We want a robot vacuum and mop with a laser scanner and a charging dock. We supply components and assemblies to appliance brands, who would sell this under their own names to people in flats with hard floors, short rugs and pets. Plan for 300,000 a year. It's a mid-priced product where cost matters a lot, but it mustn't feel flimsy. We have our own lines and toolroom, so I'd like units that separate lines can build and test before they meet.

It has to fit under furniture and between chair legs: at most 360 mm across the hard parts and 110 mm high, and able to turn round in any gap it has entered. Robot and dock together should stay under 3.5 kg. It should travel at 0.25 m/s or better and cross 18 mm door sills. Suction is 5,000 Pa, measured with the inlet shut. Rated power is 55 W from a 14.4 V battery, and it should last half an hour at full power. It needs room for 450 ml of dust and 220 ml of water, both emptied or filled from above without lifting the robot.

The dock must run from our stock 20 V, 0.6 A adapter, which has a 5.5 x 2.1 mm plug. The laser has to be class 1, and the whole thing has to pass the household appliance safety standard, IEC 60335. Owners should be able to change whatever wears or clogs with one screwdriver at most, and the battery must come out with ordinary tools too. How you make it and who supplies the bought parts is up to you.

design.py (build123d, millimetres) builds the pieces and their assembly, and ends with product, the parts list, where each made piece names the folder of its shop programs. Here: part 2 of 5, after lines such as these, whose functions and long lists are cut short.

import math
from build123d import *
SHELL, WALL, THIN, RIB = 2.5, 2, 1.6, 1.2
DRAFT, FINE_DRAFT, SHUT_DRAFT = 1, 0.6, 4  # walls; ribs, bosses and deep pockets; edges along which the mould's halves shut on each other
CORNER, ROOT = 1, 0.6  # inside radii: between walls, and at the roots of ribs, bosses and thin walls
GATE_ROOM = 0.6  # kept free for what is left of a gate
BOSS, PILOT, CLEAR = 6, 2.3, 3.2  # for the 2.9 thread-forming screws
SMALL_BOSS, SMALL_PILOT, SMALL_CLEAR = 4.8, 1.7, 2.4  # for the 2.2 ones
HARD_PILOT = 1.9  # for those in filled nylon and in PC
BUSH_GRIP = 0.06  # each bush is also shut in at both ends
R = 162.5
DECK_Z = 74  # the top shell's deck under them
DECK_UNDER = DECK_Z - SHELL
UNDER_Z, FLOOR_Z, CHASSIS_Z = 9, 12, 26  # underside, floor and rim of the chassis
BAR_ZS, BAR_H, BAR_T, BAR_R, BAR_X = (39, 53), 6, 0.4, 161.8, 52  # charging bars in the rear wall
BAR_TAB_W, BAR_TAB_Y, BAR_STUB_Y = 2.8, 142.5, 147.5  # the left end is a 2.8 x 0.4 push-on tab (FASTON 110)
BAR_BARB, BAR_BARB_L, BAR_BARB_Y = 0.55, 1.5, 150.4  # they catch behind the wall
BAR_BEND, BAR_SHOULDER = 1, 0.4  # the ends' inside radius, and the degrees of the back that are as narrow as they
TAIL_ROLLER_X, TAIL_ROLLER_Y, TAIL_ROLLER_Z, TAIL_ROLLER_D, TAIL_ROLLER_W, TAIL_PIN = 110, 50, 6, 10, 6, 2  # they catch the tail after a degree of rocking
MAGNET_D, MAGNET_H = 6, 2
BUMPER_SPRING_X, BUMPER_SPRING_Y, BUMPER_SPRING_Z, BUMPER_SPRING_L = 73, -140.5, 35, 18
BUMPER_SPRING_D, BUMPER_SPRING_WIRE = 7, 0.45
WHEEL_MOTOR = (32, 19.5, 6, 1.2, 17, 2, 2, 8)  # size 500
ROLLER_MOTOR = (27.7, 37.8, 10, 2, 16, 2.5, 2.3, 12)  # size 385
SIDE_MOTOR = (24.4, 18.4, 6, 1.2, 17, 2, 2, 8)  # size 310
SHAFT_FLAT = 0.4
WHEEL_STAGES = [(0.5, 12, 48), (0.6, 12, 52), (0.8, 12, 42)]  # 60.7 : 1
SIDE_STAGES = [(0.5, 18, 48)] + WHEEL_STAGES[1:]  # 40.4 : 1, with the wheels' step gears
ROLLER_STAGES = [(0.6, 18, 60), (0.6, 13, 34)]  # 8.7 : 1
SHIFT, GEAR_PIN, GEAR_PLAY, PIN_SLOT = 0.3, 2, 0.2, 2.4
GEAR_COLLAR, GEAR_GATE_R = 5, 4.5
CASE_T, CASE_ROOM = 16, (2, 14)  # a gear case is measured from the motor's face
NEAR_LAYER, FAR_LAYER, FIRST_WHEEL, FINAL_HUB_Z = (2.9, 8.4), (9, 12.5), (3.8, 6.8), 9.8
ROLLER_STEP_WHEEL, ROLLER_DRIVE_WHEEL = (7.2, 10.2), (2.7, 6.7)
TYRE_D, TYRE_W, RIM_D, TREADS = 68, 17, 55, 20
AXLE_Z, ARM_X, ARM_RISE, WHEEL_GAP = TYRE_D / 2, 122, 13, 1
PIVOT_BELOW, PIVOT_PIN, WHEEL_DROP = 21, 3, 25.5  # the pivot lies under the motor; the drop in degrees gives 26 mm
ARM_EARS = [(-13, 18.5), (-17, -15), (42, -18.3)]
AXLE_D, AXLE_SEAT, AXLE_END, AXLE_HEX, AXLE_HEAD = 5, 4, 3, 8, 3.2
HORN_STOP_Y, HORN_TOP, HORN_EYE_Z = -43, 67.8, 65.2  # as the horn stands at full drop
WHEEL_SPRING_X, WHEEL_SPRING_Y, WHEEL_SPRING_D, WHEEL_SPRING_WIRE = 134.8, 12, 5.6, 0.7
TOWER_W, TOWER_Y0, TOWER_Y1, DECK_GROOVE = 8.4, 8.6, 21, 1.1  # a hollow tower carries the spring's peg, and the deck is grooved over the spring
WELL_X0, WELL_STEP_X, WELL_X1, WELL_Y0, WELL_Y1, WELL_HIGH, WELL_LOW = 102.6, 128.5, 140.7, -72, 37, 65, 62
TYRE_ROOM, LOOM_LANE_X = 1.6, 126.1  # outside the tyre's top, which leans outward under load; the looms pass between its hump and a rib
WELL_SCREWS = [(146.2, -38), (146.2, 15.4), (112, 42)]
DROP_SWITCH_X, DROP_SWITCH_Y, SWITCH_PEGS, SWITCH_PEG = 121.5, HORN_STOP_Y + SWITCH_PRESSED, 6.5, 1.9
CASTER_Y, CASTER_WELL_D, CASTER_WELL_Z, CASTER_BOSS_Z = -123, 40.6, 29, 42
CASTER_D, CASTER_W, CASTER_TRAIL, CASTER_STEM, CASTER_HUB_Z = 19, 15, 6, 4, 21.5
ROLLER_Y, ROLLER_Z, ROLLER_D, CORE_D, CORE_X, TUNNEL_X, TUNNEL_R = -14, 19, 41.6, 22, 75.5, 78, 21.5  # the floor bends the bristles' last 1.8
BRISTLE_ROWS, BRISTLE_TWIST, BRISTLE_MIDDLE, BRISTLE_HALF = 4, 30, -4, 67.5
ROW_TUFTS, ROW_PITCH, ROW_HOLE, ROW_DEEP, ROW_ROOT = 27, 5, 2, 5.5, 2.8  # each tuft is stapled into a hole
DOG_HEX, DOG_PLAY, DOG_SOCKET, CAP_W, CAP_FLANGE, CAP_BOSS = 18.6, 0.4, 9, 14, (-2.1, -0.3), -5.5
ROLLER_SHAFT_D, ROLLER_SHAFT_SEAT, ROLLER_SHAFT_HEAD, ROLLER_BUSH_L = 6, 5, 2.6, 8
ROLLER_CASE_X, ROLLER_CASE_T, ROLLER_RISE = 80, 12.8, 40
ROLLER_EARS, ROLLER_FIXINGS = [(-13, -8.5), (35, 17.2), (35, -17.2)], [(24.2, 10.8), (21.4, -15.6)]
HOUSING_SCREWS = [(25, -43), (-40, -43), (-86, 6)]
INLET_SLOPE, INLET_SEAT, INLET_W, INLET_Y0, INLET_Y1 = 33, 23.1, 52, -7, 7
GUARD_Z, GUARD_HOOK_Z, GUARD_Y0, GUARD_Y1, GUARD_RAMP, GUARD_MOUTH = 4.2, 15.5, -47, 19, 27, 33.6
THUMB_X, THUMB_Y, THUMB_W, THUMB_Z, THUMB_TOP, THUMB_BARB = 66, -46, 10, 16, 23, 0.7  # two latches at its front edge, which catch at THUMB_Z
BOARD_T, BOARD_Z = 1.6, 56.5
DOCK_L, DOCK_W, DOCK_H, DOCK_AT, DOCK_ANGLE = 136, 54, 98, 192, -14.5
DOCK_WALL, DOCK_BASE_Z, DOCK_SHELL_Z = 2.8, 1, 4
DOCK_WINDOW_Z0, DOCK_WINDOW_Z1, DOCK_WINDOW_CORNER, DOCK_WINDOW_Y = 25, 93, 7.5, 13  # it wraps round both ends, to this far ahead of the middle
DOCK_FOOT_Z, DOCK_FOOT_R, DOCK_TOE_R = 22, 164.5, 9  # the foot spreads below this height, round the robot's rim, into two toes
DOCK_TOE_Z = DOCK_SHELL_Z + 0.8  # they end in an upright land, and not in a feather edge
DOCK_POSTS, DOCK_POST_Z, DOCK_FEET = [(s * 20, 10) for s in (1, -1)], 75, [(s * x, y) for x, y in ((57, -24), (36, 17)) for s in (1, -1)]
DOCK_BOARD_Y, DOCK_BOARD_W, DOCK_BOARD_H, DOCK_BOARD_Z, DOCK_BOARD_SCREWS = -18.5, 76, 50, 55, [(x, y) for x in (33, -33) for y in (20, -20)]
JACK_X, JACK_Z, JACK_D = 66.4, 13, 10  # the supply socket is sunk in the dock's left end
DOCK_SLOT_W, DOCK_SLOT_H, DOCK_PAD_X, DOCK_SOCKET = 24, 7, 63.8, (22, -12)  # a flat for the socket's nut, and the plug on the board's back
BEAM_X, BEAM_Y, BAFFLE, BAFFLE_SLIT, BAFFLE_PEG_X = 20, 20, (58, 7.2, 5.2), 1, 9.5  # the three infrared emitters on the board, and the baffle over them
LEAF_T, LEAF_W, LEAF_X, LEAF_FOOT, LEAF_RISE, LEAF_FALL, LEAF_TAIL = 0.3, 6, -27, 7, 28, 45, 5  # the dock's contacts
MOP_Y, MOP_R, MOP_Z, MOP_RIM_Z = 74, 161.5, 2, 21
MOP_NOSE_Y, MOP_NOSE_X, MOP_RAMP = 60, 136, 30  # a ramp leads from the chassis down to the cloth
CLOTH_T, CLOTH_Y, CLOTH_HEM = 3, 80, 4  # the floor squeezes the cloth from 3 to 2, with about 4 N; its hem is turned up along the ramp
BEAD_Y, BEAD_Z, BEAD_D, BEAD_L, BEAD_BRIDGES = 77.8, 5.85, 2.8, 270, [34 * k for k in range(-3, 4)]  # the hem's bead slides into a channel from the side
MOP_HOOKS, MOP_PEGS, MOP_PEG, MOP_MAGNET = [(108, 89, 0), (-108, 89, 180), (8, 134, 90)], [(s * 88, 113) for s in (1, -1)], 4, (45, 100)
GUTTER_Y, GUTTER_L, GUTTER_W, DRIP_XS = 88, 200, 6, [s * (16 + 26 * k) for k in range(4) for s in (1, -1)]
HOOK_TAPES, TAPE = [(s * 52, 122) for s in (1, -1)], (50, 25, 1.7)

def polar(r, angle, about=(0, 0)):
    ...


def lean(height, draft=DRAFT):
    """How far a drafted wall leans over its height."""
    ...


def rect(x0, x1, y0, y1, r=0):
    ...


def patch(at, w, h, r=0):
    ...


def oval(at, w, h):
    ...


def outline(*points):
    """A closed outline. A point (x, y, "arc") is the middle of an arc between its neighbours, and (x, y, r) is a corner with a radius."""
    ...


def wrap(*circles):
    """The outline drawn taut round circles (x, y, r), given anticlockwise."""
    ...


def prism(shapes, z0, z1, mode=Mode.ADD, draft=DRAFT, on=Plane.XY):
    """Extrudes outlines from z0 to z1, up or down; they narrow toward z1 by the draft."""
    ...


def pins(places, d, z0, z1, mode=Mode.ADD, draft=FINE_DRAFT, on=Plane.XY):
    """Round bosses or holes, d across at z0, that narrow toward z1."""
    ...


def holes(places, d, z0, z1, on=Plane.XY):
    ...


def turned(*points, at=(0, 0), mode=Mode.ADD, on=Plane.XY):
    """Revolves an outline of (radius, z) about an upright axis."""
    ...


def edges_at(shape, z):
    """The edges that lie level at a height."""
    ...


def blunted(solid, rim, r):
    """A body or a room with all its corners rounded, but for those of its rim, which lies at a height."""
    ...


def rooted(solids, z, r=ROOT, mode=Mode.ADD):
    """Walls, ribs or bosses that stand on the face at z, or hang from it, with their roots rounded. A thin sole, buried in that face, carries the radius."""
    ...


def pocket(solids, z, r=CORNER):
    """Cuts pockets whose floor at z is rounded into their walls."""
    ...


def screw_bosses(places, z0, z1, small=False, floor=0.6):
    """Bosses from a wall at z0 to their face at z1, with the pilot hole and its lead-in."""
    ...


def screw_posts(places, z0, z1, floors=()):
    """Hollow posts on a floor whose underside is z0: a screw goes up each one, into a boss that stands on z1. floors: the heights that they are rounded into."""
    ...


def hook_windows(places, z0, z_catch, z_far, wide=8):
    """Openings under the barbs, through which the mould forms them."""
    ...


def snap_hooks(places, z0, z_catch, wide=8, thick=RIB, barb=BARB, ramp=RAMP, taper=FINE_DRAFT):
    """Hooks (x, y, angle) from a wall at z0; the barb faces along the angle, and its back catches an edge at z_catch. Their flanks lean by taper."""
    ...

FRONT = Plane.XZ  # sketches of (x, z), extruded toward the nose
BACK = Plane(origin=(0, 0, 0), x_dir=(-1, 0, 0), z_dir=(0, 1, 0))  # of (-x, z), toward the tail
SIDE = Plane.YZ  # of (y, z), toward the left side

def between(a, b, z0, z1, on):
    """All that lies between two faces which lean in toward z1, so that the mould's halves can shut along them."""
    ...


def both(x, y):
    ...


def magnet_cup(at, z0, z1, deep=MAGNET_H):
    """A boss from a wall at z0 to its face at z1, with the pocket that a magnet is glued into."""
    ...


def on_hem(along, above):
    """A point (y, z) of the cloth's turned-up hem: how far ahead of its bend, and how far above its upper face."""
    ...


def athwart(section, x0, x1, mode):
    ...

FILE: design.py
def make_mop_plate():
    top, toe, bridge = MOP_Z + SHELL, on_hem(CLOTH_HEM + 0.3, -CLOTH_T), BEAD_Z + BEAD_D / 2 + 0.15
    sole_y, half = toe[0] - 0.7, BEAD_D / 2 + 0.2
    sole_z = UNDER_Z - 0.5 - lean(sole_y - MOP_NOSE_Y, MOP_RAMP)
    front, rear, end = BEAD_Y - half - THIN, BEAD_Y + half + THIN, BEAD_L / 2 - 1
    with BuildPart() as plate:
        turned((0, MOP_Z), (MOP_R - 2, MOP_Z), (MOP_R - 0.2, MOP_Z + 2), (MOP_R, MOP_RIM_Z), (MOP_R - 2, MOP_RIM_Z), (MOP_R - 2.5, top + 0.8), (MOP_R - 3.3, top), (0, top))
        prism(rect(-R - 5, R + 5, MOP_Y, R + 5), MOP_Z, MOP_RIM_Z + 1, Mode.INTERSECT, SHUT_DRAFT)
        # the ramp, which shields the cloth's edge, and the walls of the bead's channel
        nose = [(MOP_NOSE_Y, UNDER_Z), (MOP_NOSE_Y, UNDER_Z - 0.5), (sole_y, sole_z), (toe[0], sole_z), (toe[0] + 0.1, MOP_Z + 0.3), (rear + 0.2, MOP_Z + 0.3), (rear, UNDER_Z), (front, UNDER_Z),
                (front - 0.1, 6.4), (sole_y - 0.8, 4), (MOP_NOSE_Y + 3.3, UNDER_Z)]
        corners = [(MOP_NOSE_X, MOP_NOSE_Y - 1)] + [(math.sqrt((MOP_R - 2.1) ** 2 - y ** 2), y) for y in (MOP_Y - 0.3, rear + 0.5)]
        plan = prism(outline(*corners, *[(-x, y) for x, y in corners[::-1]]), UNDER_Z + 0.5, 0, Mode.PRIVATE)[0]
        add(athwart(nose, -R, R, Mode.PRIVATE)[0] & plan)
        gusset = athwart([(MOP_NOSE_Y + 3, UNDER_Z - 0.5), (sole_y - 0.6, 3.2), (front + 0.3, 6), (front + 0.3, UNDER_Z - 0.5)], -R, R, Mode.PRIVATE)[0]
        add([gusset & rib for rib in prism([patch((x, MOP_Y), 1.5, 40) for x in BEAD_BRIDGES], MOP_Z, UNDER_Z, Mode.PRIVATE, FINE_DRAFT)])
        athwart([(toe[0], 0), (toe[0] + 0.1, MOP_Z), on_hem(CLOTH_HEM + 0.3, 0.25), on_hem(0, 0.25), (CLOTH_Y + 0.5, MOP_Z), (CLOTH_Y + 0.5, 0)], -R, R, Mode.SUBTRACT)
        # the channel: lips under the bead take turns with bridges over it, so that the mould needs no slide
        lips = [(0.65, 0), (0.65, BEAD_Z - 1.35), (half, BEAD_Z - 0.75), (half + 0.07, UNDER_Z + 0.1)]
        arch = [(half + 0.15, 0), (half + 0.02, bridge)]
        edges = [-R, -end] + [x + s * 2.5 for x in BEAD_BRIDGES for s in (-1, 1)] + [end, R]
        for k, (x0, x1) in enumerate(zip(edges, edges[1:])):
            side = lips if k % 2 else arch
            athwart([(BEAD_Y + y, z) for y, z in side] + [(BEAD_Y - y, z) for y, z in side[::-1]], x0, x1, Mode.SUBTRACT)
        # a gutter on each side, which fills from end to end before it spills over the rims of its drip holes
        prism(patch((0, GUTTER_Y), GUTTER_L + 2.8, GUTTER_W + 2.8, 2.4), top - 0.2, UNDER_Z - 0.6)
        prism([rect(s * 0.7, s * GUTTER_L / 2, GUTTER_Y - GUTTER_W / 2, GUTTER_Y + GUTTER_W / 2, 1) for s in (1, -1)], UNDER_Z, top, Mode.SUBTRACT)
        drips = [(x, GUTTER_Y + GUTTER_W / 2 - 1.1) for x in DRIP_XS]
        pins(drips, 3.2, top - 0.2, top + 0.8)
        holes(drips, 1.2, MOP_Z, top + 0.8)
        # ribs that bear on the chassis, hooks, the pegs that keep the hooks engaged, and the seats of the magnet and the tapes
        prism([patch((0, 108), 160, RIB + 0.2)] + [rect(x - 0.7, x + 0.7, GUTTER_Y + GUTTER_W / 2 + 0.7, 124) for x in (-60, 60)], top - 0.2, UNDER_Z, draft=FINE_DRAFT)
        snap_hooks(MOP_HOOKS, top - 0.2, GUARD_HOOK_Z + 0.05, taper=SHUT_DRAFT)
        hook_windows(MOP_HOOKS, top - 0.2, GUARD_HOOK_Z + 0.05, MOP_Z)
        for at in MOP_PEGS:
            turned((0, top - 0.2), (MOP_PEG / 2, top - 0.2), (MOP_PEG / 2 - 0.08, FLOOR_Z), (MOP_PEG / 2 - 0.6, FLOOR_Z + 1), (0, FLOOR_Z + 1), at=at)
        pins(MOP_PEGS, 1.8, MOP_Z, UNDER_Z, Mode.SUBTRACT)
        magnet_cup(MOP_MAGNET, top, top + MAGNET_H)
        prism([patch(at, TAPE[0] + 3.6, TAPE[1] + 3.6, 1.5) for at in HOOK_TAPES], top - 0.2, top + 1)
        prism([patch(at, TAPE[0] + 0.4, TAPE[1] + 0.4) for at in HOOK_TAPES], MOP_Z, MOP_Z + TAPE[2], Mode.SUBTRACT, 0)
    return plate.part


CLOTH_R = MOP_R - 2
CLOTH_X = math.sqrt(CLOTH_R ** 2 - CLOTH_Y ** 2)


def make_mop_cloth():
    low, centre = MOP_Z - CLOTH_T, (CLOTH_Y, MOP_Z + CLOTH_T)
    with BuildPart() as cloth:
        prism(outline((CLOTH_X, CLOTH_Y), (0, CLOTH_R, "arc"), (-CLOTH_X, CLOTH_Y)), low, MOP_Z, draft=0)
        athwart([(CLOTH_Y, low), (CLOTH_Y, MOP_Z), (*polar(CLOTH_T, -90 - MOP_RAMP / 2, centre), "arc"), on_hem(0, 0), on_hem(CLOTH_HEM, 0), on_hem(CLOTH_HEM, -CLOTH_T), on_hem(0, -CLOTH_T),
                 (*polar(2 * CLOTH_T, -90 - MOP_RAMP / 2, centre), "arc")], -CLOTH_X, CLOTH_X, Mode.ADD)
    return cloth.part


def make_mop_bead():
    """A cord with a flap, which is sewn into the cloth's hem."""
    with BuildPart() as bead:
        pins([(BEAD_Y, BEAD_Z)], BEAD_D, -BEAD_L / 2, BEAD_L / 2, draft=0, on=SIDE)
        prism(rect(BEAD_Y - 0.4, BEAD_Y + 0.4, CLOTH_T + 0.4, BEAD_Z), -BEAD_L / 2, BEAD_L / 2, draft=0, on=SIDE)
    return bead.part


# Dock: its origin is on the floor under its middle, and its front faces -y
def dock_column(inset, z0, z1, mode=Mode.PRIVATE):
    less = 2 * inset + 2 * lean(z0 - DOCK_H / 2, FINE_DRAFT)
    return prism(oval((0, 0), DOCK_L - less, DOCK_W - less), z0, z1, mode, FINE_DRAFT)[0]


def dock_plan(z, inset=0):
    """The dock's outline at a height in its foot, where the front corners draw out into toes."""
    down = min(1, max(0, (DOCK_FOOT_Z - z) / (DOCK_FOOT_Z - DOCK_TOE_Z)))
    spread = 0.9 * down ** 2 + 0.1 * down
    r, x = DOCK_W / 2 - lean(z - DOCK_H / 2, FINE_DRAFT), (DOCK_L - DOCK_W) / 2
    toe = r + (DOCK_TOE_R - r) * spread
    hollow = DOCK_FOOT_R / max(spread, 0.001)
    toe_x = x + r - toe
    turn = math.degrees(math.asin(toe_x / (hollow + toe)))
    toe_y = (hollow + toe) * math.cos(math.radians(turn)) - r - hollow - 0.3
    side = [(x, r - inset), (*polar(r - inset, 45, (x, 0)), "arc"), (x + r - inset, 0), polar(toe - inset, 0, (toe_x, toe_y)),
            (*polar(toe - inset, -45 - turn / 2, (toe_x, toe_y)), "arc"), polar(toe - inset, -90 - turn, (toe_x, toe_y))]
    return outline(*[(-p[0], *p[1:]) for p in side], (0, inset - r, "arc"), *side[::-1])


def dock_body(inset, top):
    """The dock's outside, or with an inset the room in it: the foot lofted, and the column drawn up from it."""
    heights = [DOCK_SHELL_Z] + [DOCK_TOE_Z + (DOCK_FOOT_Z - DOCK_TOE_Z) * k / 4 for k in range(5)]
    wires = [Pos(0, 0, z - inset / 2) * dock_plan(z, inset).face().outer_wire() for z in heights]
    crown = Pos(0, 0, top) * dock_plan(top, inset).face().outer_wire()
    return Solid.make_loft(wires[1:]) + [Solid.make_loft(pair, ruled=True) for pair in (wires[:2], [wires[-1], crown])]


def dock_pane(less, deep):
    """The window's outline, as seen from the dock's end, cut across the front down to a depth under the face."""
    front, rear, r = -DOCK_W / 2 - 20, -DOCK_WINDOW_Y - less, DOCK_WINDOW_CORNER - less
    z0, z1, slant = DOCK_WINDOW_Z0 + less, DOCK_WINDOW_Z1 - less, lean(rear - front, FINE_DRAFT)
    shape = outline((front, z0), (rear, z0 + slant, r), (rear, z1 - slant, r), (front, z1))
    return prism(shape, -DOCK_L / 2, DOCK_L / 2, Mode.PRIVATE, 0, SIDE)[0] - dock_column(deep, DOCK_FOOT_Z, DOCK_H)


def dock_openings():
    """The window with its rebate, and the counterbored hole for the supply socket."""
    hole, counterbore = [pins([(0, JACK_Z)], d, x, DOCK_L / 2 + 10, Mode.PRIVATE, 0, SIDE)[0] for d, x in ((8.2, DOCK_PAD_X), (JACK_D + 0.3, JACK_X))]
    gate = prism(patch((0, DOCK_WINDOW_Z0 + 0.5), 8, 2 * GATE_ROOM + 1), DOCK_W, 0, Mode.PRIVATE, FINE_DRAFT, FRONT)[0] - dock_column(DOCK_WALL / 2, DOCK_FOOT_Z, DOCK_H)  # room for the window's gate
    return [dock_pane(0, DOCK_WALL / 2) + dock_pane(2, DOCK_WALL + 0.5) + gate, hole + counterbore]


def dock_driver_holes():
    """In the back, in line with the board's screws."""
    return pins([(x, DOCK_BOARD_Z + z) for x, z in DOCK_BOARD_SCREWS], 5, DOCK_W, DOCK_W / 2 - DOCK_WALL - 1, Mode.PRIVATE, 0, BACK)


def make_dock_shell():
    with BuildPart() as shell:
        add(dock_body(0, DOCK_H))
        chamfer(shell.edges().group_by(Axis.Z)[-1], 0.8)
        room = dock_body(DOCK_WALL, DOCK_H - DOCK_WALL).solid()
        room = room.fillet(DOCK_WALL / 2, edges_at(room, DOCK_H - DOCK_WALL))
        add(room - prism(rect(DOCK_PAD_X, DOCK_L, -8, 8), DOCK_H, 0, Mode.PRIVATE, FINE_DRAFT)[0], mode=Mode.SUBTRACT)
        screw_bosses(DOCK_POSTS, DOCK_H - DOCK_WALL, DOCK_POST_Z, floor=0)
        add(dock_openings() + dock_driver_holes(), mode=Mode.SUBTRACT)
    return shell.part


def make_dock_window():
    bosses = [(x, DOCK_BOARD_Z + z) for x, z in DOCK_BOARD_SCREWS]
    with BuildPart() as window:
        add([dock_pane(0.05, DOCK_WALL / 2), dock_pane(2.1, DOCK_WALL)])
        dock_column(0, DOCK_FOOT_Z, DOCK_H, Mode.INTERSECT)
        # bosses for the board, studs that hold the contacts' feet down, and slots for their noses
        pins(bosses, SMALL_BOSS, DOCK_W / 2 - WALL + 0.3, -DOCK_BOARD_Y, on=FRONT)
        holes(bosses, HARD_PILOT, -DOCK_BOARD_Y, DOCK_W / 2 - DOCK_WALL, FRONT)
        pins([(LEAF_X + 2.5, z) for z in BAR_ZS], 3, DOCK_W / 2 - WALL + 0.3, LEAF_T - DOCK_BOARD_Y, on=FRONT)
        prism([patch((-3, z), DOCK_SLOT_W, DOCK_SLOT_H, 1) for z in BAR_ZS], 8, DOCK_W, Mode.SUBTRACT, 0, FRONT)
    return window.part


def make_dock_baffle():
    """It stands on the board, each emitter in a cell of its own. The outer windows begin straight ahead of their emitters, and the slit lights the lane between."""
    long, wide, high = BAFFLE
    half, roof, walls = wide / 2 - 1.3, high - RIB, (BAFFLE_PEG_X - 4.5, BAFFLE_PEG_X + 4.5)
    cells = [(RIB / 2 - walls[0], walls[0] - RIB / 2)] + [(s * (a + RIB / 2), s * (b - RIB / 2)) for a, b in (walls, (walls[1], long / 2 - 0.7)) for s in (1, -1)]
    with BuildPart() as baffle:
        prism(patch((0, 0), long, wide, 0.8), 0, high)
        pocket(prism([rect(*cell, -half, half, 0.8) for cell in cells], 0, roof, Mode.PRIVATE), roof, ROOT)
        pins(both(BAFFLE_PEG_X, 0), SMALL_CLEAR + 0.1, roof + 0.2, 0, draft=0.55)
        pins(both(BAFFLE_PEG_X, 0), SMALL_CLEAR - 0.1, 0, -BOARD_T, draft=0)
        clear = half - ROOT - 0.1
        windows = [rect(s * BEAM_X, s * (long / 2 - 1.6), -clear, clear) for s in (1, -1)] + [patch((0, 0), BAFFLE_SLIT, 2 * clear)]
        prism(windows, roof, high, Mode.SUBTRACT, 0)
    return baffle.part


def make_dock_base():
    with BuildPart() as base:
        prism(dock_plan(DOCK_SHELL_Z), DOCK_SHELL_Z, DOCK_BASE_Z, draft=0)
        # lips inside the shell's back and front, and hollow posts for the two screws
        prism([patch((0, s * (DOCK_W / 2 - DOCK_WALL - 0.7)), 50, 1.4) for s in (1, -1)], DOCK_SHELL_Z - 0.2, DOCK_SHELL_Z + 2.8, draft=0)
        screw_posts(DOCK_POSTS, DOCK_BASE_Z, DOCK_POST_Z)
    return base.part


def leaf_line():
    """The middle of a dock contact, from its foot on the board: each flat's length, and the angle and radius of the bend after it."""
    reach = DOCK_AT - BAR_R - BAR_T + DOCK_BOARD_Y - LEAF_T
    bend = 1 - math.cos(math.radians(LEAF_RISE))
    return [(LEAF_FOOT, LEAF_RISE, 1), ((reach - (1 + 2 + LEAF_T) * bend) / math.sin(math.radians(LEAF_RISE)), -LEAF_RISE - LEAF_FALL, 2), (LEAF_TAIL, 0, 0)]


def make_dock_contact():
    """A leaf spring: its foot lies on z = 0, and its nose bears on a charging bar."""
    at, heading = Vector(0, LEAF_T / 2), 0
    with BuildPart() as leaf:
        with BuildSketch(Plane.XZ):
            with BuildLine():
                for flat, turn, r in leaf_line():
                    at = PolarLine(at, flat, heading) @ 1
                    if turn:
                        at = JernArc(at, polar(1, heading), r + LEAF_T / 2, turn) @ 1
                        heading += turn
            trace(line_width=LEAF_T)
        extrude(amount=LEAF_W / 2, both=True)
    return leaf.part


BAR_CORNER = (BAR_X - BAR_T - BAR_BEND, math.sqrt((BAR_R - BAR_BEND) ** 2 - (BAR_X - BAR_T - BAR_BEND) ** 2))


def make_charging_bar():
    """It lies in the rear wall's seat; its barbed ends turn in through the wall."""
    r, tab, centre = BAR_BEND, BAR_X - BAR_T, BAR_CORNER
    angle = math.degrees(math.atan2(centre[1], centre[0]))
    side = lambda more, end: [(tab + more, end), polar(r + more, 0, centre), (*polar(r + more, angle / 2, centre), "arc"), polar(r + more, angle, centre)]
    across = lambda more: side(more, BAR_TAB_Y) + [(0, BAR_R + more, "arc")] + [(-p[0], *p[1:]) for p in side(more, BAR_STUB_Y)[::-1]]
    with BuildPart() as bar:
        prism(outline(*across(BAR_T), *across(0)[::-1]), -BAR_H / 2, BAR_H / 2, draft=0)
        for s in (1, -1):
            ends = [outline((0, 0), polar(2 * R, 90 - t * (90 - angle - BAR_SHOULDER)), (t * R, 0)) for t in (1, -1)]
            prism(ends, s * BAR_TAB_W / 2, s * BAR_H, Mode.SUBTRACT, 0)
            barb = outline((BAR_BARB_Y - BAR_BARB_L, s * BAR_TAB_W / 2), (BAR_BARB_Y, s * BAR_TAB_W / 2), (BAR_BARB_Y, s * (BAR_TAB_W / 2 + BAR_BARB)))
            for x in (tab, -BAR_X):
                add(extrude(SIDE.offset(x) * barb, BAR_T, (1, 0, 0), mode=Mode.PRIVATE))
    return bar.part


# Gears. Each has a tooth on +x, and runs in grease.
def teeth(module, count, shift):
    """An involute outline of 20 degrees, with a fifth of the module as backlash in the pair."""
    pitch, alpha = module * count / 2, math.radians(20)
    base, root, tip = pitch * math.cos(alpha), pitch + module * (shift - 1.25), pitch + module * (shift + 1)
    involute = lambda a: math.tan(a) - a
    half = lambda r: math.degrees(module * (math.pi / 2 + 2 * shift * math.tan(alpha) - 0.1) / (2 * pitch) + involute(alpha) - involute(math.acos(min(base / r, 1))))
    low = base if base > root + 0.3 * module else root
    flank = [(root, ())] * (low > root) + [(low, ()), ((low + tip) / 2, ("arc",)), (tip, ())]
    return outline(*[(*polar(r, k * 360 / count + s * half(r)), *kind) for k in range(count) for s, way in ((-1, flank), (1, flank[::-1])) for r, kind in way])


def apart(stage):
    return stage[0] * (stage[1] + stage[2]) / 2


def ratio(stages):
    return math.prod(wheel / pinion for _, pinion, wheel in stages)


def train(stages, turns, start=(0, 0), angle=0):
    """Place and turn of each shaft from the output to the motor, so that the teeth mesh."""
    shafts = [(start, angle)]
    for stage, turn in zip(stages[::-1], turns):
        at, angle = shafts[-1]
        shafts.append((polar(apart(stage), turn, at), (turn + 180 - (0.5 - (turn - angle) * stage[2] / 360) * 360 / stage[1]) % 360))
    return shafts


def flatted(d):
    with BuildSketch() as bore:
        Circle(d / 2)
        add(rect(d / 2 - SHAFT_FLAT, d, -d, d), mode=Mode.SUBTRACT)
    return bore.sketch


def polygon(across, sides):
    with BuildSketch() as sketch:
        RegularPolygon(across / 2, sides, major_radius=False, rotation=180 / sides)
    return sketch.sketch


def on_shoulder(motor, z0, z1, face=0):
    """A hub from z0 down to where the flat of the motor's shaft ends, and the flatted bore up to z1."""
    shoulder = face + motor[3] + 0.8
    pins([(0, 0)], motor[6] + 2.4, z0, shoulder)
    prism(flatted(motor[6] - 0.03), shoulder, z1, Mode.SUBTRACT, 0)


def pinion(stage, motor, z0, z1):
    with BuildPart() as gear:
        prism(teeth(stage[0], stage[1], SHIFT), z0, z1, draft=0)
        on_shoulder(motor, z0, z1)
    return gear.part


def step_gear(driven, driving, wheel, small, ends):
    """A wheel and the next stage's pinion in one. A collar on the pinion runs on one wall, and the wheel on a boss of the other, which leaves room for the gate's stub."""
    with BuildPart() as gear:
        prism(teeth(driven[0], driven[2], -SHIFT), *wheel, draft=0)
        prism(teeth(driving[0], driving[1], SHIFT), *small, draft=0)
        pins([(0, 0)], GEAR_COLLAR, *ends, draft=0)
        holes([(0, 0)], GEAR_PIN + GEAR_PLAY, *ends)
    return gear.part


def webbed_wheel(stage, z0, z1, hub):
    """An output wheel, hollowed from both faces between its hub and its rim."""
    rim, deep = stage[0] * (stage[2] / 2 - 4.5), (z1 - z0 - WALL) / 2
    prism(teeth(stage[0], stage[2], -SHIFT), z0, z1, draft=0)
    for face, way in ((z0, 1), (z1, -1)):
        turned((hub / 2, face), (rim, face), (rim - 0.3, face + way * deep), (hub / 2 + 0.3, face + way * deep), mode=Mode.SUBTRACT)


GEAR_ENDS = (CASE_ROOM[0] + GEAR_PLAY, CASE_ROOM[1] - GEAR_PLAY)


def make_wheel_pinion():
    return pinion(WHEEL_STAGES[0], WHEEL_MOTOR, 2.6, 7.2)


def make_side_pinion():
    return pinion(SIDE_STAGES[0], SIDE_MOTOR, 3.6, 7.2)


def make_roller_pinion():
    return pinion(ROLLER_STAGES[0], ROLLER_MOTOR, 6.8, 10.4)


def make_first_gear():
    return step_gear(*WHEEL_STAGES[:2], FIRST_WHEEL, (FIRST_WHEEL[1], FAR_LAYER[1] + 0.5), (FIRST_WHEEL[0], GEAR_ENDS[1]))


def make_second_gear():
    return step_gear(*WHEEL_STAGES[1:], FAR_LAYER, (NEAR_LAYER[0] - 0.3, FAR_LAYER[0]), (GEAR_ENDS[0], FAR_LAYER[1]))


def make_final_gear():
    with BuildPart() as gear:
        webbed_wheel(WHEEL_STAGES[2], *NEAR_LAYER, 8.6)
        pins([(0, 0)], 8.6, GEAR_ENDS[0], FINAL_HUB_Z, draft=0)
        holes([(0, 0)], AXLE_SEAT, 0, CASE_T)
    return gear.part


def pin_caps(places, z, way):
    """They close the gear pins' holes on the outside."""
    pins(places, 4.6, z, z + way * RIB, draft=10)


def pin_seats(hole, slot, z0, z1):
    """A cover's seats for two gear pins: a round hole, and a slot that points at it and takes up the scatter of their distance."""
    holes([hole], GEAR_PIN + 0.02, z0, z1)
    prism(Location(slot, math.degrees(math.atan2(slot[1] - hole[1], slot[0] - hole[0]))) * oval((0, 0), PIN_SLOT, GEAR_PIN + 0.02), z0, z1, Mode.SUBTRACT, 0)


def motor_seat(motor, at, angle, z0, z1):
    """The hole that centres a motor's boss, and its two screw holes."""
    holes([at], motor[2] + 0.1, z0, z1)
    holes(motor_screws(motor, at, angle), motor[5] + 0.3, z0, z1)


def motor_screws(motor, at, angle):
    return [polar(s * motor[4] / 2, angle, at) for s in (1, -1)]


# Wheel modules. An arm is drawn as the right one: the axle on the origin, x toward the motor, z outward.
WHEEL_TRAIN = train(WHEEL_STAGES, (0, 0, 0))
WHEEL_MOTOR_AT = WHEEL_TRAIN[-1][0]
ARM_PIVOT = (WHEEL_MOTOR_AT[0], -PIVOT_BELOW)
ARMS = {s: Plane((s * ARM_X, 0, AXLE_Z), (0, *polar(1, 180 - ARM_RISE)), (s, 0, 0)) for s in (1, -1)}
PIVOT = ARMS[-1].from_local_coords(ARM_PIVOT)


def on_horn(y, z):
    """A point of the horn, given as it stands at full drop, in the arm's own frame."""
    dy, dz = y - PIVOT.Y, z - PIVOT.Z
    at = ARMS[-1].to_local_coords(Vector(0, *polar(math.hypot(dy, dz), math.degrees(math.atan2(dz, dy)) + WHEEL_DROP, (PIVOT.Y, PIVOT.Z))))
    return at.X, at.Y


def arm_outline(inset=0):
    axle, second, motor = (0, 0, 20 - inset), (*WHEEL_TRAIN[1][0], 18.5 - inset), (*WHEEL_MOTOR_AT, 13 - inset)
    return wrap(axle, second, motor, second)


def ears(places, inner, r=2.7):
    """Screw ears, each blended into the wall toward the nearest of the inner points."""
    toward = lambda at: min(inner, key=lambda other: math.dist(at, other))
    return [wrap((*at, r), (*polar(3.4, math.degrees(math.atan2(toward(at)[1] - at[1], toward(at)[0] - at[0])), at), r + 0.2)) for at in places]


def make_right_gear_case():
    floor, rim = CASE_ROOM
    shafts = [at for at, _ in WHEEL_TRAIN]
    with BuildPart() as case:
        prism([arm_outline(), wrap((*ARM_PIVOT, 4.2), (*WHEEL_MOTOR_AT, 8.5)), *ears(ARM_EARS, shafts)], rim, 0, draft=FINE_DRAFT)
        # the horn, with the eye for the spring's hook
        prism(outline(on_horn(HORN_STOP_Y, 52), on_horn(HORN_STOP_Y - 4, 52), on_horn(HORN_STOP_Y - 2.8, HORN_TOP), on_horn(HORN_STOP_Y, HORN_TOP)), rim, 0, draft=FINE_DRAFT)
        prism(wrap((*on_horn(HORN_STOP_Y + 1.8, HORN_EYE_Z), 1.9), (*on_horn(HORN_STOP_Y - 0.8, HORN_EYE_Z), 1.8)), rim, rim - 2.4, draft=0)
        holes([on_horn(HORN_STOP_Y + 1.8, HORN_EYE_Z)], 1.4, 0, rim)
        pocket(prism(arm_outline(THIN + 0.1), rim, floor, Mode.PRIVATE, FINE_DRAFT), floor, ROOT)
        prism(oval((ARM_PIVOT[0], -15), 7.6, 3.2), rim, floor, Mode.SUBTRACT, FINE_DRAFT)
        # seats
        pins([(0, 0)], 12.6, 0, -3)
        holes([(0, 0)], 9 - BUSH_GRIP, -3, floor)
        pins(shafts[2:3], GEAR_COLLAR, floor, FIRST_WHEEL[0] - GEAR_PLAY)
        holes(shafts[1:3], GEAR_PIN - 0.02, 0, FIRST_WHEEL[0])
        pin_caps(shafts[1:2], 0, -1)  # the motor's face closes the other
        holes([ARM_PIVOT], PIVOT_PIN + 0.14, 0, rim)
        holes([ARM_PIVOT], PIVOT_PIN + 0.18, rim / 2, rim)  # two core pins meet in the middle
        pins(ARM_EARS, HARD_PILOT, rim, floor, Mode.SUBTRACT, 0.55)
        motor_seat(WHEEL_MOTOR, WHEEL_MOTOR_AT, 90, 0, floor)
    return case.part


def make_right_gear_cover():
    rim = CASE_ROOM[1]
    shafts = [at for at, _ in WHEEL_TRAIN]
    with BuildPart() as cover:
        prism([arm_outline(), *ears(ARM_EARS, shafts)], rim, CASE_T)
        pins([(0, 0)], 9.4, rim, rim - 3.6)  # the bush stands proud of it, and takes the final gear's thrust inside its gate
        holes([(0, 0)], 6 - BUSH_GRIP, rim - 4, rim)
        pins(shafts[1:2], GEAR_COLLAR, rim, FAR_LAYER[1] + GEAR_PLAY)
        pin_seats(*shafts[1:3], FAR_LAYER[1], CASE_T)
        pin_caps(shafts[1:3], CASE_T, 1)
        pins(shafts[3:], 2.8, rim, WHEEL_MOTOR[7] + 0.3)  # shuts the pinion in
        holes(ARM_EARS, SMALL_CLEAR, rim, CASE_T)
    return cover.part


def make_left_gear_case():
    return mirror(make_right_gear_case(), Plane.XZ)


def make_left_gear_cover():
    return mirror(make_right_gear_cover(), Plane.XZ)


WHEEL_OUT, WHEEL_IN, WHEEL_MID = -WHEEL_GAP, -WHEEL_GAP - TYRE_W, -WHEEL_GAP - TYRE_W / 2
AXLE_HEAD_Z = WHEEL_IN + AXLE_HEAD + 0.2
AXLE_PROFILE = [(AXLE_D / 2 - 0.03, AXLE_HEAD_Z), (AXLE_D / 2 - 0.03, 1.6), (AXLE_SEAT / 2 + 0.02, GEAR_ENDS[0] + 0.4), (AXLE_SEAT / 2 + 0.02, 9), (AXLE_END / 2 - 0.03, 10),
                (AXLE_END / 2 - 0.03, 13.3), (AXLE_END / 2 - 0.3, 13.6), (0, 13.6)]


def make_axle():
    """Its hexagon head drives the wheel, and its knurled seat is pressed into the final gear."""
    with BuildPart() as axle:
        turned((0, AXLE_HEAD_Z), *AXLE_PROFILE)
        prism(Rot(0, 0, 30) * polygon(AXLE_HEX, 6), AXLE_HEAD_Z, AXLE_HEAD_Z - AXLE_HEAD, draft=0)
    return axle.part


def rim_profile():
    """The wheel's outside, with the ridge that keys the tyre."""
    r = RIM_D / 2
    return [(r, WHEEL_IN), (r + 0.15, WHEEL_MID - 1.4), (r + 1, WHEEL_MID - 1), (r + 1.1, WHEEL_MID), (r + 1, WHEEL_MID + 1), (r + 0.15, WHEEL_MID + 1.4), (r, WHEEL_OUT)]


def make_wheel():
    r, disc, hub_end = RIM_D / 2 - 2.2, WHEEL_IN + SHELL, -3.2
    with BuildPart() as wheel:
        turned((0, WHEEL_IN), *rim_profile(), (r + 0.1, WHEEL_OUT), (r - 0.2, disc), (6.6, disc), (6.5, AXLE_HEAD_Z + 1.8), (4.5, AXLE_HEAD_Z + 1.8), (4.3, hub_end), (0, hub_end))
        prism([Rot(0, 0, k * 60) * rect(3.4, r + 0.6, -0.7, 0.7) for k in range(6)], disc - 0.2, hub_end - 2, draft=FINE_DRAFT)
        fillet(edges_at(wheel.part, disc), CORNER)
        prism(Rot(0, 0, 30) * polygon(AXLE_HEX - 0.03, 6), WHEEL_IN, AXLE_HEAD_Z, Mode.SUBTRACT, 0)
        pins([(0, 0)], AXLE_D + 0.2, AXLE_HEAD_Z, hub_end - 4, Mode.SUBTRACT)
        holes([(0, 0)], AXLE_D - 0.08, WHEEL_IN, 0)
    return wheel.part


def make_tyre():
    r = TYRE_D / 2
    with BuildPart() as tyre:
        turned(*rim_profile(), (r - 1, WHEEL_OUT), (r - 0.15, WHEEL_OUT - 1), (r, WHEEL_MID), (r - 0.15, WHEEL_IN + 1), (r - 1, WHEEL_IN))
        for side, turn in ((WHEEL_OUT, 0.25), (WHEEL_IN, 0.75)):
            grooves = [Rot(0, 0, (k + turn) * 360 / TREADS) * rect(r - 2.2, r + 1, -1.8, 1.8) for k in range(TREADS)]
            prism(grooves, side, WHEEL_MID + math.copysign(0.6, side - WHEEL_MID), Mode.SUBTRACT)
    return tyre.part


SPRING_HORN = ARMS[-1].from_local_coords(on_horn(HORN_STOP_Y + 1.8, HORN_EYE_Z))
WHEEL_SPRING_Z, WHEEL_SPRING_START = round(SPRING_HORN.Z, 1), round(SPRING_HORN.Y + 2, 1)
WHEEL_SPRING_L, TOWER_Z = TOWER_Y0 - 0.3 - WHEEL_SPRING_START, WHEEL_SPRING_Z - 0.6
DROP_SWITCH_PEGS = [(DROP_SWITCH_X + s * SWITCH_PEGS / 2, DROP_SWITCH_Y) for s in (1, -1)]


def well_body(inset, z0):
    """The well's outside, or the room in it: a box over tyre and motor, a hump for the tyre, and a lower box over the gear case."""
    out = THIN - inset
    side = outline((WELL_Y0 - 5, z0), (WELL_Y1 + 5, z0), (WELL_Y1 + 5, 43 - inset * 1.4), (23 - inset * 0.4, WELL_HIGH - inset), (WELL_Y0 - 5, WELL_HIGH - inset))
    box = prism(rect(WELL_X0 - out, WELL_STEP_X + out, WELL_Y0 - out, WELL_Y1 + out, 2 + out), z0, WELL_HIGH + 1, Mode.PRIVATE, FINE_DRAFT)[0]
    hump = prism(rect(WELL_X0 + 0.9 - out, ARM_X - WHEEL_GAP + TYRE_ROOM + out, -30, 30), WELL_HIGH - 5, DECK_Z, Mode.PRIVATE, FINE_DRAFT)[0]
    front = WELL_Y0 + 2.2
    low = wrap((WELL_STEP_X - 4, 21, 4 + out), (WELL_STEP_X - 4, front + 4, 4 + out), (WELL_X1 - 7.5, front + 7.5, 7.5 + out), (WELL_X1 - 4, 21, 4 + out))  # the bumper swings past its front corner
    tower = rect(WHEEL_SPRING_X - TOWER_W / 2 + inset, WHEEL_SPRING_X + TOWER_W / 2 - inset, TOWER_Y0 + inset, TOWER_Y1 - inset, out / 2 + 0.2)
    return [box & prism(side, 90, 150, Mode.PRIVATE, 0, SIDE)[0], hump & pins([(0, AXLE_Z)], TYRE_D + 3 + 2 * out, 90, 150, Mode.PRIVATE, 0, SIDE)[0],
            *prism(low, z0, WELL_LOW - inset, Mode.PRIVATE, FINE_DRAFT),
            *prism(tower, WELL_LOW - WALL, TOWER_Z - inset, Mode.PRIVATE, FINE_DRAFT)]

def make_left_wheel_well():
    post = [(WHEEL_SPRING_X, WHEEL_SPRING_Y, 90)]
    with BuildPart() as well:
        add(well_body(0, CHASSIS_Z))
        prism(ears(WELL_SCREWS, [(WELL_X1, y) for _, y in WELL_SCREWS[:2]] + [(WELL_SCREWS[2][0], WELL_Y1)], 3.4), CHASSIS_Z, CHASSIS_Z + WALL)
        box, hump, low, tower = [room.solid() for room in well_body(THIN, CHASSIS_Z)]
        add([blunted(box, CHASSIS_Z, THIN / 2), blunted(hump, WELL_HIGH - 5, ROOT), blunted(low, CHASSIS_Z, THIN / 2), tower], mode=Mode.SUBTRACT)
        prism(rect(WELL_X0 - 8, WELL_X0 + 5.4, WELL_Y0 - 8, -25.8), CHASSIS_Z, WELL_HIGH - THIN, Mode.SUBTRACT, SHUT_DRAFT)  # for the motor's tail
        prism(rect(WELL_STEP_X + 1, WELL_X1 + 0.3, -0.8, 0.8), WELL_LOW - 1, AXLE_Z + 20.42, draft=FINE_DRAFT)  # the arm's upper stop
        prism(rect(ARM_X - 0.6, ARM_X + CASE_ROOM[1] + 0.6, WELL_Y0 + 4.5, HORN_STOP_Y + 0.08), WELL_HIGH, WELL_LOW - 3, Mode.SUBTRACT, FINE_DRAFT)  # the horn's slot; its end is the lower stop
        snap_hooks(post, TOWER_Z - 0.2, WHEEL_SPRING_Z + 0.6, 3.2, 2.6, ramp=0)  # the spring's peg; its 12 N pull 0.6 above the root, 2 MPa
        hook_windows(post, TOWER_Z - 0.2, WHEEL_SPRING_Z + 0.6, TOWER_Z - THIN, 3.2)
        pins(DROP_SWITCH_PEGS, SWITCH_PEG, WELL_HIGH - 0.2, WELL_HIGH + 5, draft=0)
        prism(rect(WELL_STEP_X - 0.4, WELL_STEP_X + 0.8, -16, 16), WELL_HIGH - 0.2, DECK_UNDER - 0.5, draft=FINE_DRAFT)  # keeps the looms off the spring
        holes(WELL_SCREWS, CLEAR, CHASSIS_Z, CHASSIS_Z + WALL)
    return well.part


def make_right_wheel_well():
    return mirror(make_left_wheel_well(), Plane.YZ)


def coil(d, wire, length):
    with BuildPart() as spring:
        pins([(0, 0)], d, 0, length, draft=0)
        holes([(0, 0)], d - 2 * wire, 0, length)
    return spring.part


def make_wheel_spring():
    return coil(WHEEL_SPRING_D, WHEEL_SPRING_WIRE, WHEEL_SPRING_L)


def make_bumper_spring():
    return coil(BUMPER_SPRING_D, BUMPER_SPRING_WIRE, BUMPER_SPRING_L)


# Caster
STEM_PROFILE = [(0, CASTER_HUB_Z - 1.4), (3.2, CASTER_HUB_Z - 1.4), (3.5, CASTER_HUB_Z - 1.1), (3.5, CASTER_HUB_Z), (CASTER_STEM / 2, CASTER_HUB_Z),
                (CASTER_STEM / 2, CASTER_BOSS_Z - 0.3), (CASTER_STEM / 2 - 0.3, CASTER_BOSS_Z), (0, CASTER_BOSS_Z)]
FORK_R, FORK_SKIRT_Z = CASTER_WELL_D / 2 - 1, 14.2  # the skirt stays above the nose's ramp


def fork_holes():
    return [pins([(CASTER_TRAIL, CASTER_D / 2)], 2.92, s * (CASTER_W / 2 - 0.5), s * 30, Mode.PRIVATE, 0, SIDE)[0] for s in (1, -1)]


def make_caster_fork():
    top, cheek = CASTER_WELL_Z - 1.5, CASTER_W / 2 + 0.2
    heel = lambda angle: polar(6, angle, (CASTER_TRAIL, CASTER_D / 2))
    side = outline((-13, top - 1), (-12.7, FORK_SKIRT_Z - 2), heel(-113), (*heel(-60), "arc"), heel(-10), (13, top - 1))  # the cheeks are runners, which lift the roller on to a step
    with BuildPart() as fork:
        turned((0, CASTER_WELL_Z - 0.05), (4, CASTER_WELL_Z - 0.05), (4.1, top), (FORK_R - 1.3, top), (FORK_R - 0.3, top - 1), (FORK_R, FORK_SKIRT_Z), (FORK_R - THIN, FORK_SKIRT_Z),
               (FORK_R - THIN - 0.3, top - WALL, CORNER), (4.1, top - WALL, CORNER), (4, CASTER_HUB_Z), (0, CASTER_HUB_Z))
        profile = prism(side, -20, 20, Mode.PRIVATE, 0, SIDE)[0]
        rooted([profile & plate for plate in prism([rect(s * cheek, s * (cheek + 2.6), -20, 20) for s in (1, -1)], top, 0, Mode.PRIVATE, FINE_DRAFT)], top - WALL, CORNER)
        holes([(0, 0)], CASTER_STEM - 0.04, CASTER_HUB_Z, CASTER_WELL_Z)
        add(fork_holes(), mode=Mode.SUBTRACT)
    return fork.part


def make_caster_stem():
    with BuildPart() as stem:
        turned(*STEM_PROFILE)
    return stem.part


def make_caster_roller():
    r, w = CASTER_D / 2, CASTER_W / 2
    with BuildPart() as roller:
        turned((1.6, 0), (r, 0), (r - 0.4, w / 2, "arc"), (r - 1.5, w - 0.5), (r - 3, w - 0.5), (r - 3.3, 1), (3.3, 1), (3.1, w), (1.6, w))
        mirror(about=Plane.XY)
        split(bisect_by=Plane.XY.offset(w - 0.3), keep=Keep.BOTTOM)  # the hub is shorter on the gate's side
    return roller.part


def make_tail_roller():
    r, w, bore = TAIL_ROLLER_D / 2, TAIL_ROLLER_W / 2, (TAIL_PIN + GEAR_PLAY) / 2
    with BuildPart() as roller:
        turned((bore, 0), (r, 0), (r - 0.2, w / 2, "arc"), (r - 0.7, w - 0.3), (2.3, w - 0.3), (2.2, w), (bore, w))
        mirror(about=Plane.XY)
        split(bisect_by=Plane.XY.offset(w - 0.3), keep=Keep.BOTTOM)  # no collar on the gate's side
    return roller.part


# Roller unit. Its gear case is drawn as the arms are: the roller's axis on the origin, x toward the motor.
ROLLER_TRAIN = train(ROLLER_STAGES, (0, 0))
ROLLER_MOTOR_AT = ROLLER_TRAIN[-1][0]
ROLLER_CASE = Plane((ROLLER_CASE_X, ROLLER_Y, ROLLER_Z), (0, *polar(1, 180 - ROLLER_RISE)), (1, 0, 0))
ROLLER_ROOM = (2, ROLLER_CASE_T - 1.8)
INLET = Plane((0, ROLLER_Y, ROLLER_Z), (1, 0, 0), (0, *polar(1, 90 - INLET_SLOPE)))  # parallel to the seat that the box rests on
FLANGE_Z = ROLLER_Z + WALL


def under_slope(offset, y1):
    """All that lies ahead of y1 and under the slope, at an offset from the roller's axis."""
    z = lambda y: ROLLER_Z + (offset - (y - ROLLER_Y) * INLET.z_dir.Y) / INLET.z_dir.Z
    return prism(outline((-40, 0), (y1 + lean(z(y1)), 0), (y1, z(y1)), (-40, z(-40))), -R, R, Mode.PRIVATE, 0, SIDE)[0]


def tunnel(r, x0, x1):
    """A half-round vault over the roller, with drafted ends."""
    vault = outline((ROLLER_Y - r, ROLLER_Z), (ROLLER_Y + r, ROLLER_Z), (ROLLER_Y, ROLLER_Z + r - 0.3, "arc"))
    return prism(vault, x0 - 1, x1 + 1, Mode.PRIVATE, 0, SIDE)[0] & prism(rect(x0, x1, -60, 40), ROLLER_Z, 60, Mode.PRIVATE, FINE_DRAFT)[0]


def inlet_hole():
    prism(rect(-INLET_W / 2, INLET_W / 2, INLET_Y0, INLET_Y1, 4), 62, ROLLER_Z + 6, Mode.SUBTRACT, 0)


def roller_fixing_holes():
    return pins(ROLLER_FIXINGS, SMALL_CLEAR, -3, 30, Mode.PRIVATE, 0, ROLLER_CASE)


def make_brush_housing():
    outer, cap = TUNNEL_R + THIN, CAP_W / 2 + 0.15
    with BuildPart() as housing:
        rooted(tunnel(outer, -ROLLER_CASE_X, ROLLER_CASE_X + 1).solids(), FLANGE_Z, CORNER)
        prism([rect(-ROLLER_CASE_X - 11, ROLLER_CASE_X + 1, ROLLER_Y - outer - 2, 12, 2), *ears(HOUSING_SCREWS[:2], [(x, ROLLER_Y) for x, _ in HOUSING_SCREWS], 3.6)], ROLLER_Z, FLANGE_Z)
        add(prism(rect(-INLET_W / 2 - 6, INLET_W / 2 + 6, INLET_Y0 - 5.5, 11.8, 4), ROLLER_Z, 60, Mode.PRIVATE)[0] & under_slope(INLET_SEAT, 20))  # the seat round the inlet
        rooted(prism(rect(-ROLLER_CASE_X - 9, -TUNNEL_X, ROLLER_Y - cap - 1.8, ROLLER_Y + cap + 1.8), ROLLER_Z, ROLLER_Z + cap + 1.8, Mode.PRIVATE, FINE_DRAFT), FLANGE_Z, CORNER)  # pocket for the end cap
        for at in (ROLLER_CASE.from_local_coords(at) for at in ROLLER_FIXINGS):
            prism(rect(TUNNEL_X - lean(at.Z - ROLLER_Z, FINE_DRAFT), ROLLER_CASE_X + 1, at.Y - 3.6, at.Y + 3.6), ROLLER_Z, at.Z + 2.8, draft=FINE_DRAFT)
        split(bisect_by=SIDE.offset(ROLLER_CASE_X), keep=Keep.BOTTOM)
        vault = tunnel(TUNNEL_R, -TUNNEL_X, TUNNEL_X).solid()
        add(vault.fillet(THIN / 2, [edge for edge in vault.edges() if edge.geom_type != GeomType.LINE]), mode=Mode.SUBTRACT)
        room = prism(rect(-INLET_W / 2 - 4.2, INLET_W / 2 + 4.2, INLET_Y0 - 3.7, 10, 2.4), ROLLER_Z, 60, Mode.PRIVATE)[0] & under_slope(INLET_SEAT - 1.8, 20)
        add(blunted(room.solid(), ROLLER_Z, CORNER), mode=Mode.SUBTRACT)
        seat = prism(rect(-ROLLER_CASE_X - 7.2, -TUNNEL_X + 3, ROLLER_Y - cap, ROLLER_Y + cap), ROLLER_Z, ROLLER_Z + cap, Mode.PRIVATE, FINE_DRAFT)[0]
        add(seat.fillet(CORNER, ShapeList(edges_at(seat, ROLLER_Z + cap)).filter_by(Axis.X)), mode=Mode.SUBTRACT)
        prism(outline((ROLLER_Y - 6.8, ROLLER_Z), (ROLLER_Y + 6.8, ROLLER_Z), (ROLLER_Y, ROLLER_Z + 6.75, "arc")), TUNNEL_X - 2, ROLLER_CASE_X, Mode.SUBTRACT, 0, SIDE)  # centres the gear case
        inlet_hole()
        holes(HOUSING_SCREWS, CLEAR, ROLLER_Z, FLANGE_Z)
        add(roller_fixing_holes(), mode=Mode.SUBTRACT)
    return housing.part


def on_slope(y, offset):
    """How far down the slope y lies, on the plane at an offset from the roller's axis."""
    return (y - ROLLER_Y - offset * INLET.z_dir.Y) / INLET.z_dir.Z


def make_inlet_gasket():
    """Foam 3 thick; the box presses it to 2. It is drawn on the slope's plane."""
    front, rear = on_slope(INLET_Y0, INLET_SEAT), on_slope(INLET_Y1, INLET_SEAT)
    with BuildPart() as gasket:
        prism(rect(-INLET_W / 2 - 5, INLET_W / 2 + 5, front - 5, rear + 4.5, 4), 0, 3, draft=0)
        prism(rect(-INLET_W / 2, INLET_W / 2, front, rear, 4), 0, 3, Mode.SUBTRACT, 0)
    return gasket.part


def roller_case_outline(inset=0):
    step = (*ROLLER_TRAIN[1][0], 21 - inset)
    return wrap((0, 0, 13 - inset), step, (*ROLLER_MOTOR_AT, 13 - inset), step)


def make_roller_gear_case():
    floor, rim = ROLLER_ROOM
    shafts = [at for at, _ in ROLLER_TRAIN]
    with BuildPart() as case:
        prism([roller_case_outline(), *ears(ROLLER_EARS, shafts)], rim, 0, draft=FINE_DRAFT)
        pocket(prism(roller_case_outline(THIN), rim, floor, Mode.PRIVATE, FINE_DRAFT), floor, ROOT)
        pins([(0, 0)], 13.3, 0, floor - ROLLER_BUSH_L)
        pins(ROLLER_FIXINGS, SMALL_BOSS, floor, 6.6)
        holes(ROLLER_FIXINGS, HARD_PILOT, 0, 5.6)
        holes([(0, 0)], 10 - BUSH_GRIP, floor - ROLLER_BUSH_L, floor)
        holes([shafts[1]], GEAR_PIN - 0.02, 0, floor)
        pins(ROLLER_EARS, HARD_PILOT, rim, floor, Mode.SUBTRACT, 0.55)
        motor_seat(ROLLER_MOTOR, ROLLER_MOTOR_AT, 90, 0, floor)
    return case.part


def make_roller_gear_cover():
    rim = ROLLER_ROOM[1]
    shafts = [at for at, _ in ROLLER_TRAIN]
    with BuildPart() as cover:
        prism([roller_case_outline(), *ears(ROLLER_EARS, shafts)], rim, ROLLER_CASE_T)
        pin_caps([shafts[1]], ROLLER_CASE_T, 1)
        pins([shafts[1]], GEAR_COLLAR, rim, ROLLER_STEP_WHEEL[1] + GEAR_PLAY)
        holes([shafts[1]], GEAR_PIN + 0.02, ROLLER_STEP_WHEEL[1], ROLLER_CASE_T - 0.6)
        holes([shafts[2]], 3.4, rim, ROLLER_CASE_T)
        holes(ROLLER_EARS, SMALL_CLEAR, rim, ROLLER_CASE_T)
    return cover.part


def make_roller_step_gear():
    return step_gear(*ROLLER_STAGES, ROLLER_STEP_WHEEL, (2.6, ROLLER_STEP_WHEEL[0]), (ROLLER_ROOM[0] + GEAR_PLAY, ROLLER_STEP_WHEEL[1]))


DOG_Z, DOG_LAND, DOG_CROWN = (-12.2, -6.2), (-9.6, -8.8), 12
ROLLER_HEAD_Z = ROLLER_DRIVE_WHEEL[1] - ROLLER_SHAFT_HEAD
ROLLER_SHAFT_PROFILE = [(0, DOG_Z[0]), (ROLLER_SHAFT_SEAT / 2 - 0.4, DOG_Z[0]), (ROLLER_SHAFT_SEAT / 2 + 0.02, DOG_Z[0] + 0.6), (ROLLER_SHAFT_SEAT / 2 + 0.02, DOG_Z[1]),
                        (ROLLER_SHAFT_D / 2 - 0.015, DOG_Z[1] + 0.4), (ROLLER_SHAFT_D / 2 - 0.015, ROLLER_HEAD_Z)]


def make_roller_shaft():
    """The gear drives its hexagon head, and its knurled seat is pressed into the dog. It tilts a quarter of a degree in its bush."""
    with BuildPart() as shaft:
        turned(*ROLLER_SHAFT_PROFILE, (0, ROLLER_HEAD_Z))
        prism(Rot(0, 0, 30) * polygon(AXLE_HEX, 6), ROLLER_HEAD_Z, ROLLER_DRIVE_WHEEL[1], draft=0)
    return shaft.part


def make_roller_drive_gear():
    with BuildPart() as gear:
        webbed_wheel(ROLLER_STAGES[1], *ROLLER_DRIVE_WHEEL, 11.6)
        pins([(0, 0)], 9, ROLLER_ROOM[0] + GEAR_PLAY, ROLLER_DRIVE_WHEEL[0], draft=0)
        prism(Rot(0, 0, 30) * polygon(AXLE_HEX - 0.03, 6), ROLLER_DRIVE_WHEEL[1], ROLLER_HEAD_Z, Mode.SUBTRACT, 0)
        holes([(0, 0)], ROLLER_SHAFT_D - 0.05, 0, ROLLER_HEAD_Z)
    return gear.part


def make_drive_dog():
    """Its hexagon is crowned, so that the roller can swing off it."""
    with BuildPart() as dog:
        prism(polygon(DOG_HEX, 6), *DOG_LAND, draft=0)
        for start, end in zip(DOG_LAND, DOG_Z):
            prism(polygon(DOG_HEX, 6), start, end, draft=DOG_CROWN)
        turned((4.8, DOG_Z[1]), (7.2, DOG_Z[1]), (7, DOG_Z[0] + WALL), (4.9, DOG_Z[0] + WALL), mode=Mode.SUBTRACT)
        holes([(0, 0)], ROLLER_SHAFT_SEAT, *DOG_Z)
    return dog.part


def roller_cores():
    """The long core with the socket for the dog, and the short one for the pin."""
    socket = prism(polygon(DOG_HEX + DOG_PLAY + 0.1, 6), CORE_X, CORE_X - DOG_SOCKET, Mode.PRIVATE, FINE_DRAFT)[0]
    bore = turned((0, CORE_X - 6), (8.2, CORE_X - 6), (6.8, 1.8 - CORE_X), (3.2, 1.8 - CORE_X), (3.1, 9.5 - CORE_X), (0, 9.5 - CORE_X), mode=Mode.PRIVATE)[0]
    return [socket + bore] + pins([(0, 0)], 2.92, -CORE_X, 8.5 - CORE_X, Mode.PRIVATE, 0)


def tuft_seats(row=0):
    """Where the tufts of one row enter the core. Their holes lie side by side, so that the mould's pins draw out together."""
    offsets = [(k - ROW_TUFTS // 2) * ROW_PITCH for k in range(ROW_TUFTS)]
    turn = row * 360 / BRISTLE_ROWS
    return [Plane((*polar(CORE_D / 2, turn + BRISTLE_TWIST * (abs(z) / BRISTLE_HALF - 0.5)), BRISTLE_MIDDLE + z), (0, 0, 1), (*polar(1, turn), 0)) for z in offsets]


def tuft_holes(row):
    return [pins([(0, 0)], ROW_HOLE + 2 * lean(14, FINE_DRAFT), 14, -ROW_DEEP, Mode.PRIVATE, FINE_DRAFT, seat)[0] for seat in tuft_seats(row)]


def make_roller_core():
    """Its axis is z, and the dog drives the upper end."""
    r, neck = CORE_D / 2, CORE_X - DOG_SOCKET - 1
    with BuildPart() as core:
        turned((0, -CORE_X), (14, -CORE_X), (14, 1.8 - CORE_X), (r, 2.6 - CORE_X), (r, neck - 1.5), (12.8, neck), (12.8, CORE_X), (0, CORE_X))
        add(roller_cores(), mode=Mode.SUBTRACT)
        for row in range(BRISTLE_ROWS):
            add(tuft_holes(row), mode=Mode.SUBTRACT)
    return core.part


def make_bristle_row():
    """A chevron of nylon tufts, which gathers the dirt toward the inlet."""
    r0, r1 = CORE_D / 2, ROLLER_D / 2
    section = outline(polar(r0, -9), polar(r1, -6), (r1, 0, "arc"), polar(r1, 6), polar(r0, 9), (r0, 0, "arc"))
    with BuildPart() as row:
        add(Solid.extrude_linear_with_rotation(Location((0, 0, BRISTLE_MIDDLE), -BRISTLE_TWIST / 2) * section.face(), (0, 0, BRISTLE_MIDDLE), (0, 0, BRISTLE_HALF), BRISTLE_TWIST))
        mirror(about=Plane.XY.offset(BRISTLE_MIDDLE))
        add([pins([(0, 0)], ROW_HOLE + 0.02, 0.7, -ROW_ROOT, Mode.PRIVATE, 0, seat)[0] for seat in tuft_seats()])
    return row.part


def make_roller_end_cap():
    """It stands still in the housing's pocket and carries the bush, and the pin's head keeps it on the roller; z points to the roller, from the roller's end."""
    flange, back = CAP_FLANGE[1], CORE_X - ROLLER_CASE_X - 7
    with BuildPart() as cap:
        pins([(0, 0)], 26, *CAP_FLANGE, draft=0)
        prism(patch((0, 0), CAP_W, CAP_W, 2), CAP_FLANGE[0], back, draft=FINE_DRAFT)
        prism(patch((0, 0), CAP_W - 2.5, CAP_W - 2.5, 1), back, CAP_FLANGE[0], Mode.SUBTRACT, FINE_DRAFT)
        pins([(0, 0)], 8.4, CAP_FLANGE[0], CAP_BOSS)
        fillet([edge for edge in edges_at(cap.part, CAP_FLANGE[0]) if (edge @ 0).length < CAP_W * 0.8], ROOT)
        holes([(0, 0)], 6 - BUSH_GRIP, flange, flange - 4)
        holes([(0, 0)], 3.6, flange, back)
    return cap.part


def thumb_latches():
    """Each is a U: one leg stands on the guard, and the other comes down again with the barb and a tab for the finger."""
    y, catch, low = THUMB_Y + 0.1, THUMB_Z + 0.05, UNDER_Z - 1
    side = outline((y + 5.7, 6.6), (y + 5.45, THUMB_TOP - 1), (y + 4.5, THUMB_TOP), (y + 1.2, THUMB_TOP), (y + 0.2, THUMB_TOP - 1), (y + 0.1, catch + 3), (THUMB_Y - THUMB_BARB, catch + 0.5), (THUMB_Y - THUMB_BARB, catch),
                   (y, catch), (y + 0.1, low), (y + 1.5, low), (y + 1.7, THUMB_TOP - 1.5), (y + 3.9, THUMB_TOP - 1.5), (y + 4.1, 6.6))
    for x in (THUMB_X, -THUMB_X):
        add(prism(side, x - THUMB_W, x + THUMB_W, Mode.PRIVATE, 0, SIDE)[0] & between(x - THUMB_W / 2 - 0.6, x + THUMB_W / 2 + 0.6, GUARD_Z, THUMB_TOP + 1, FRONT))
        prism([rect(x + s * (THUMB_W / 2 + 0.4), x + s * (THUMB_W / 2 + 2.8), y - 1.4, y + 1.5) for s in (1, -1)] + [rect(x - THUMB_W / 2 - 1, x + THUMB_W / 2 + 1, y + 0.1, y + 1.5)], low, low + 1.4, draft=0)
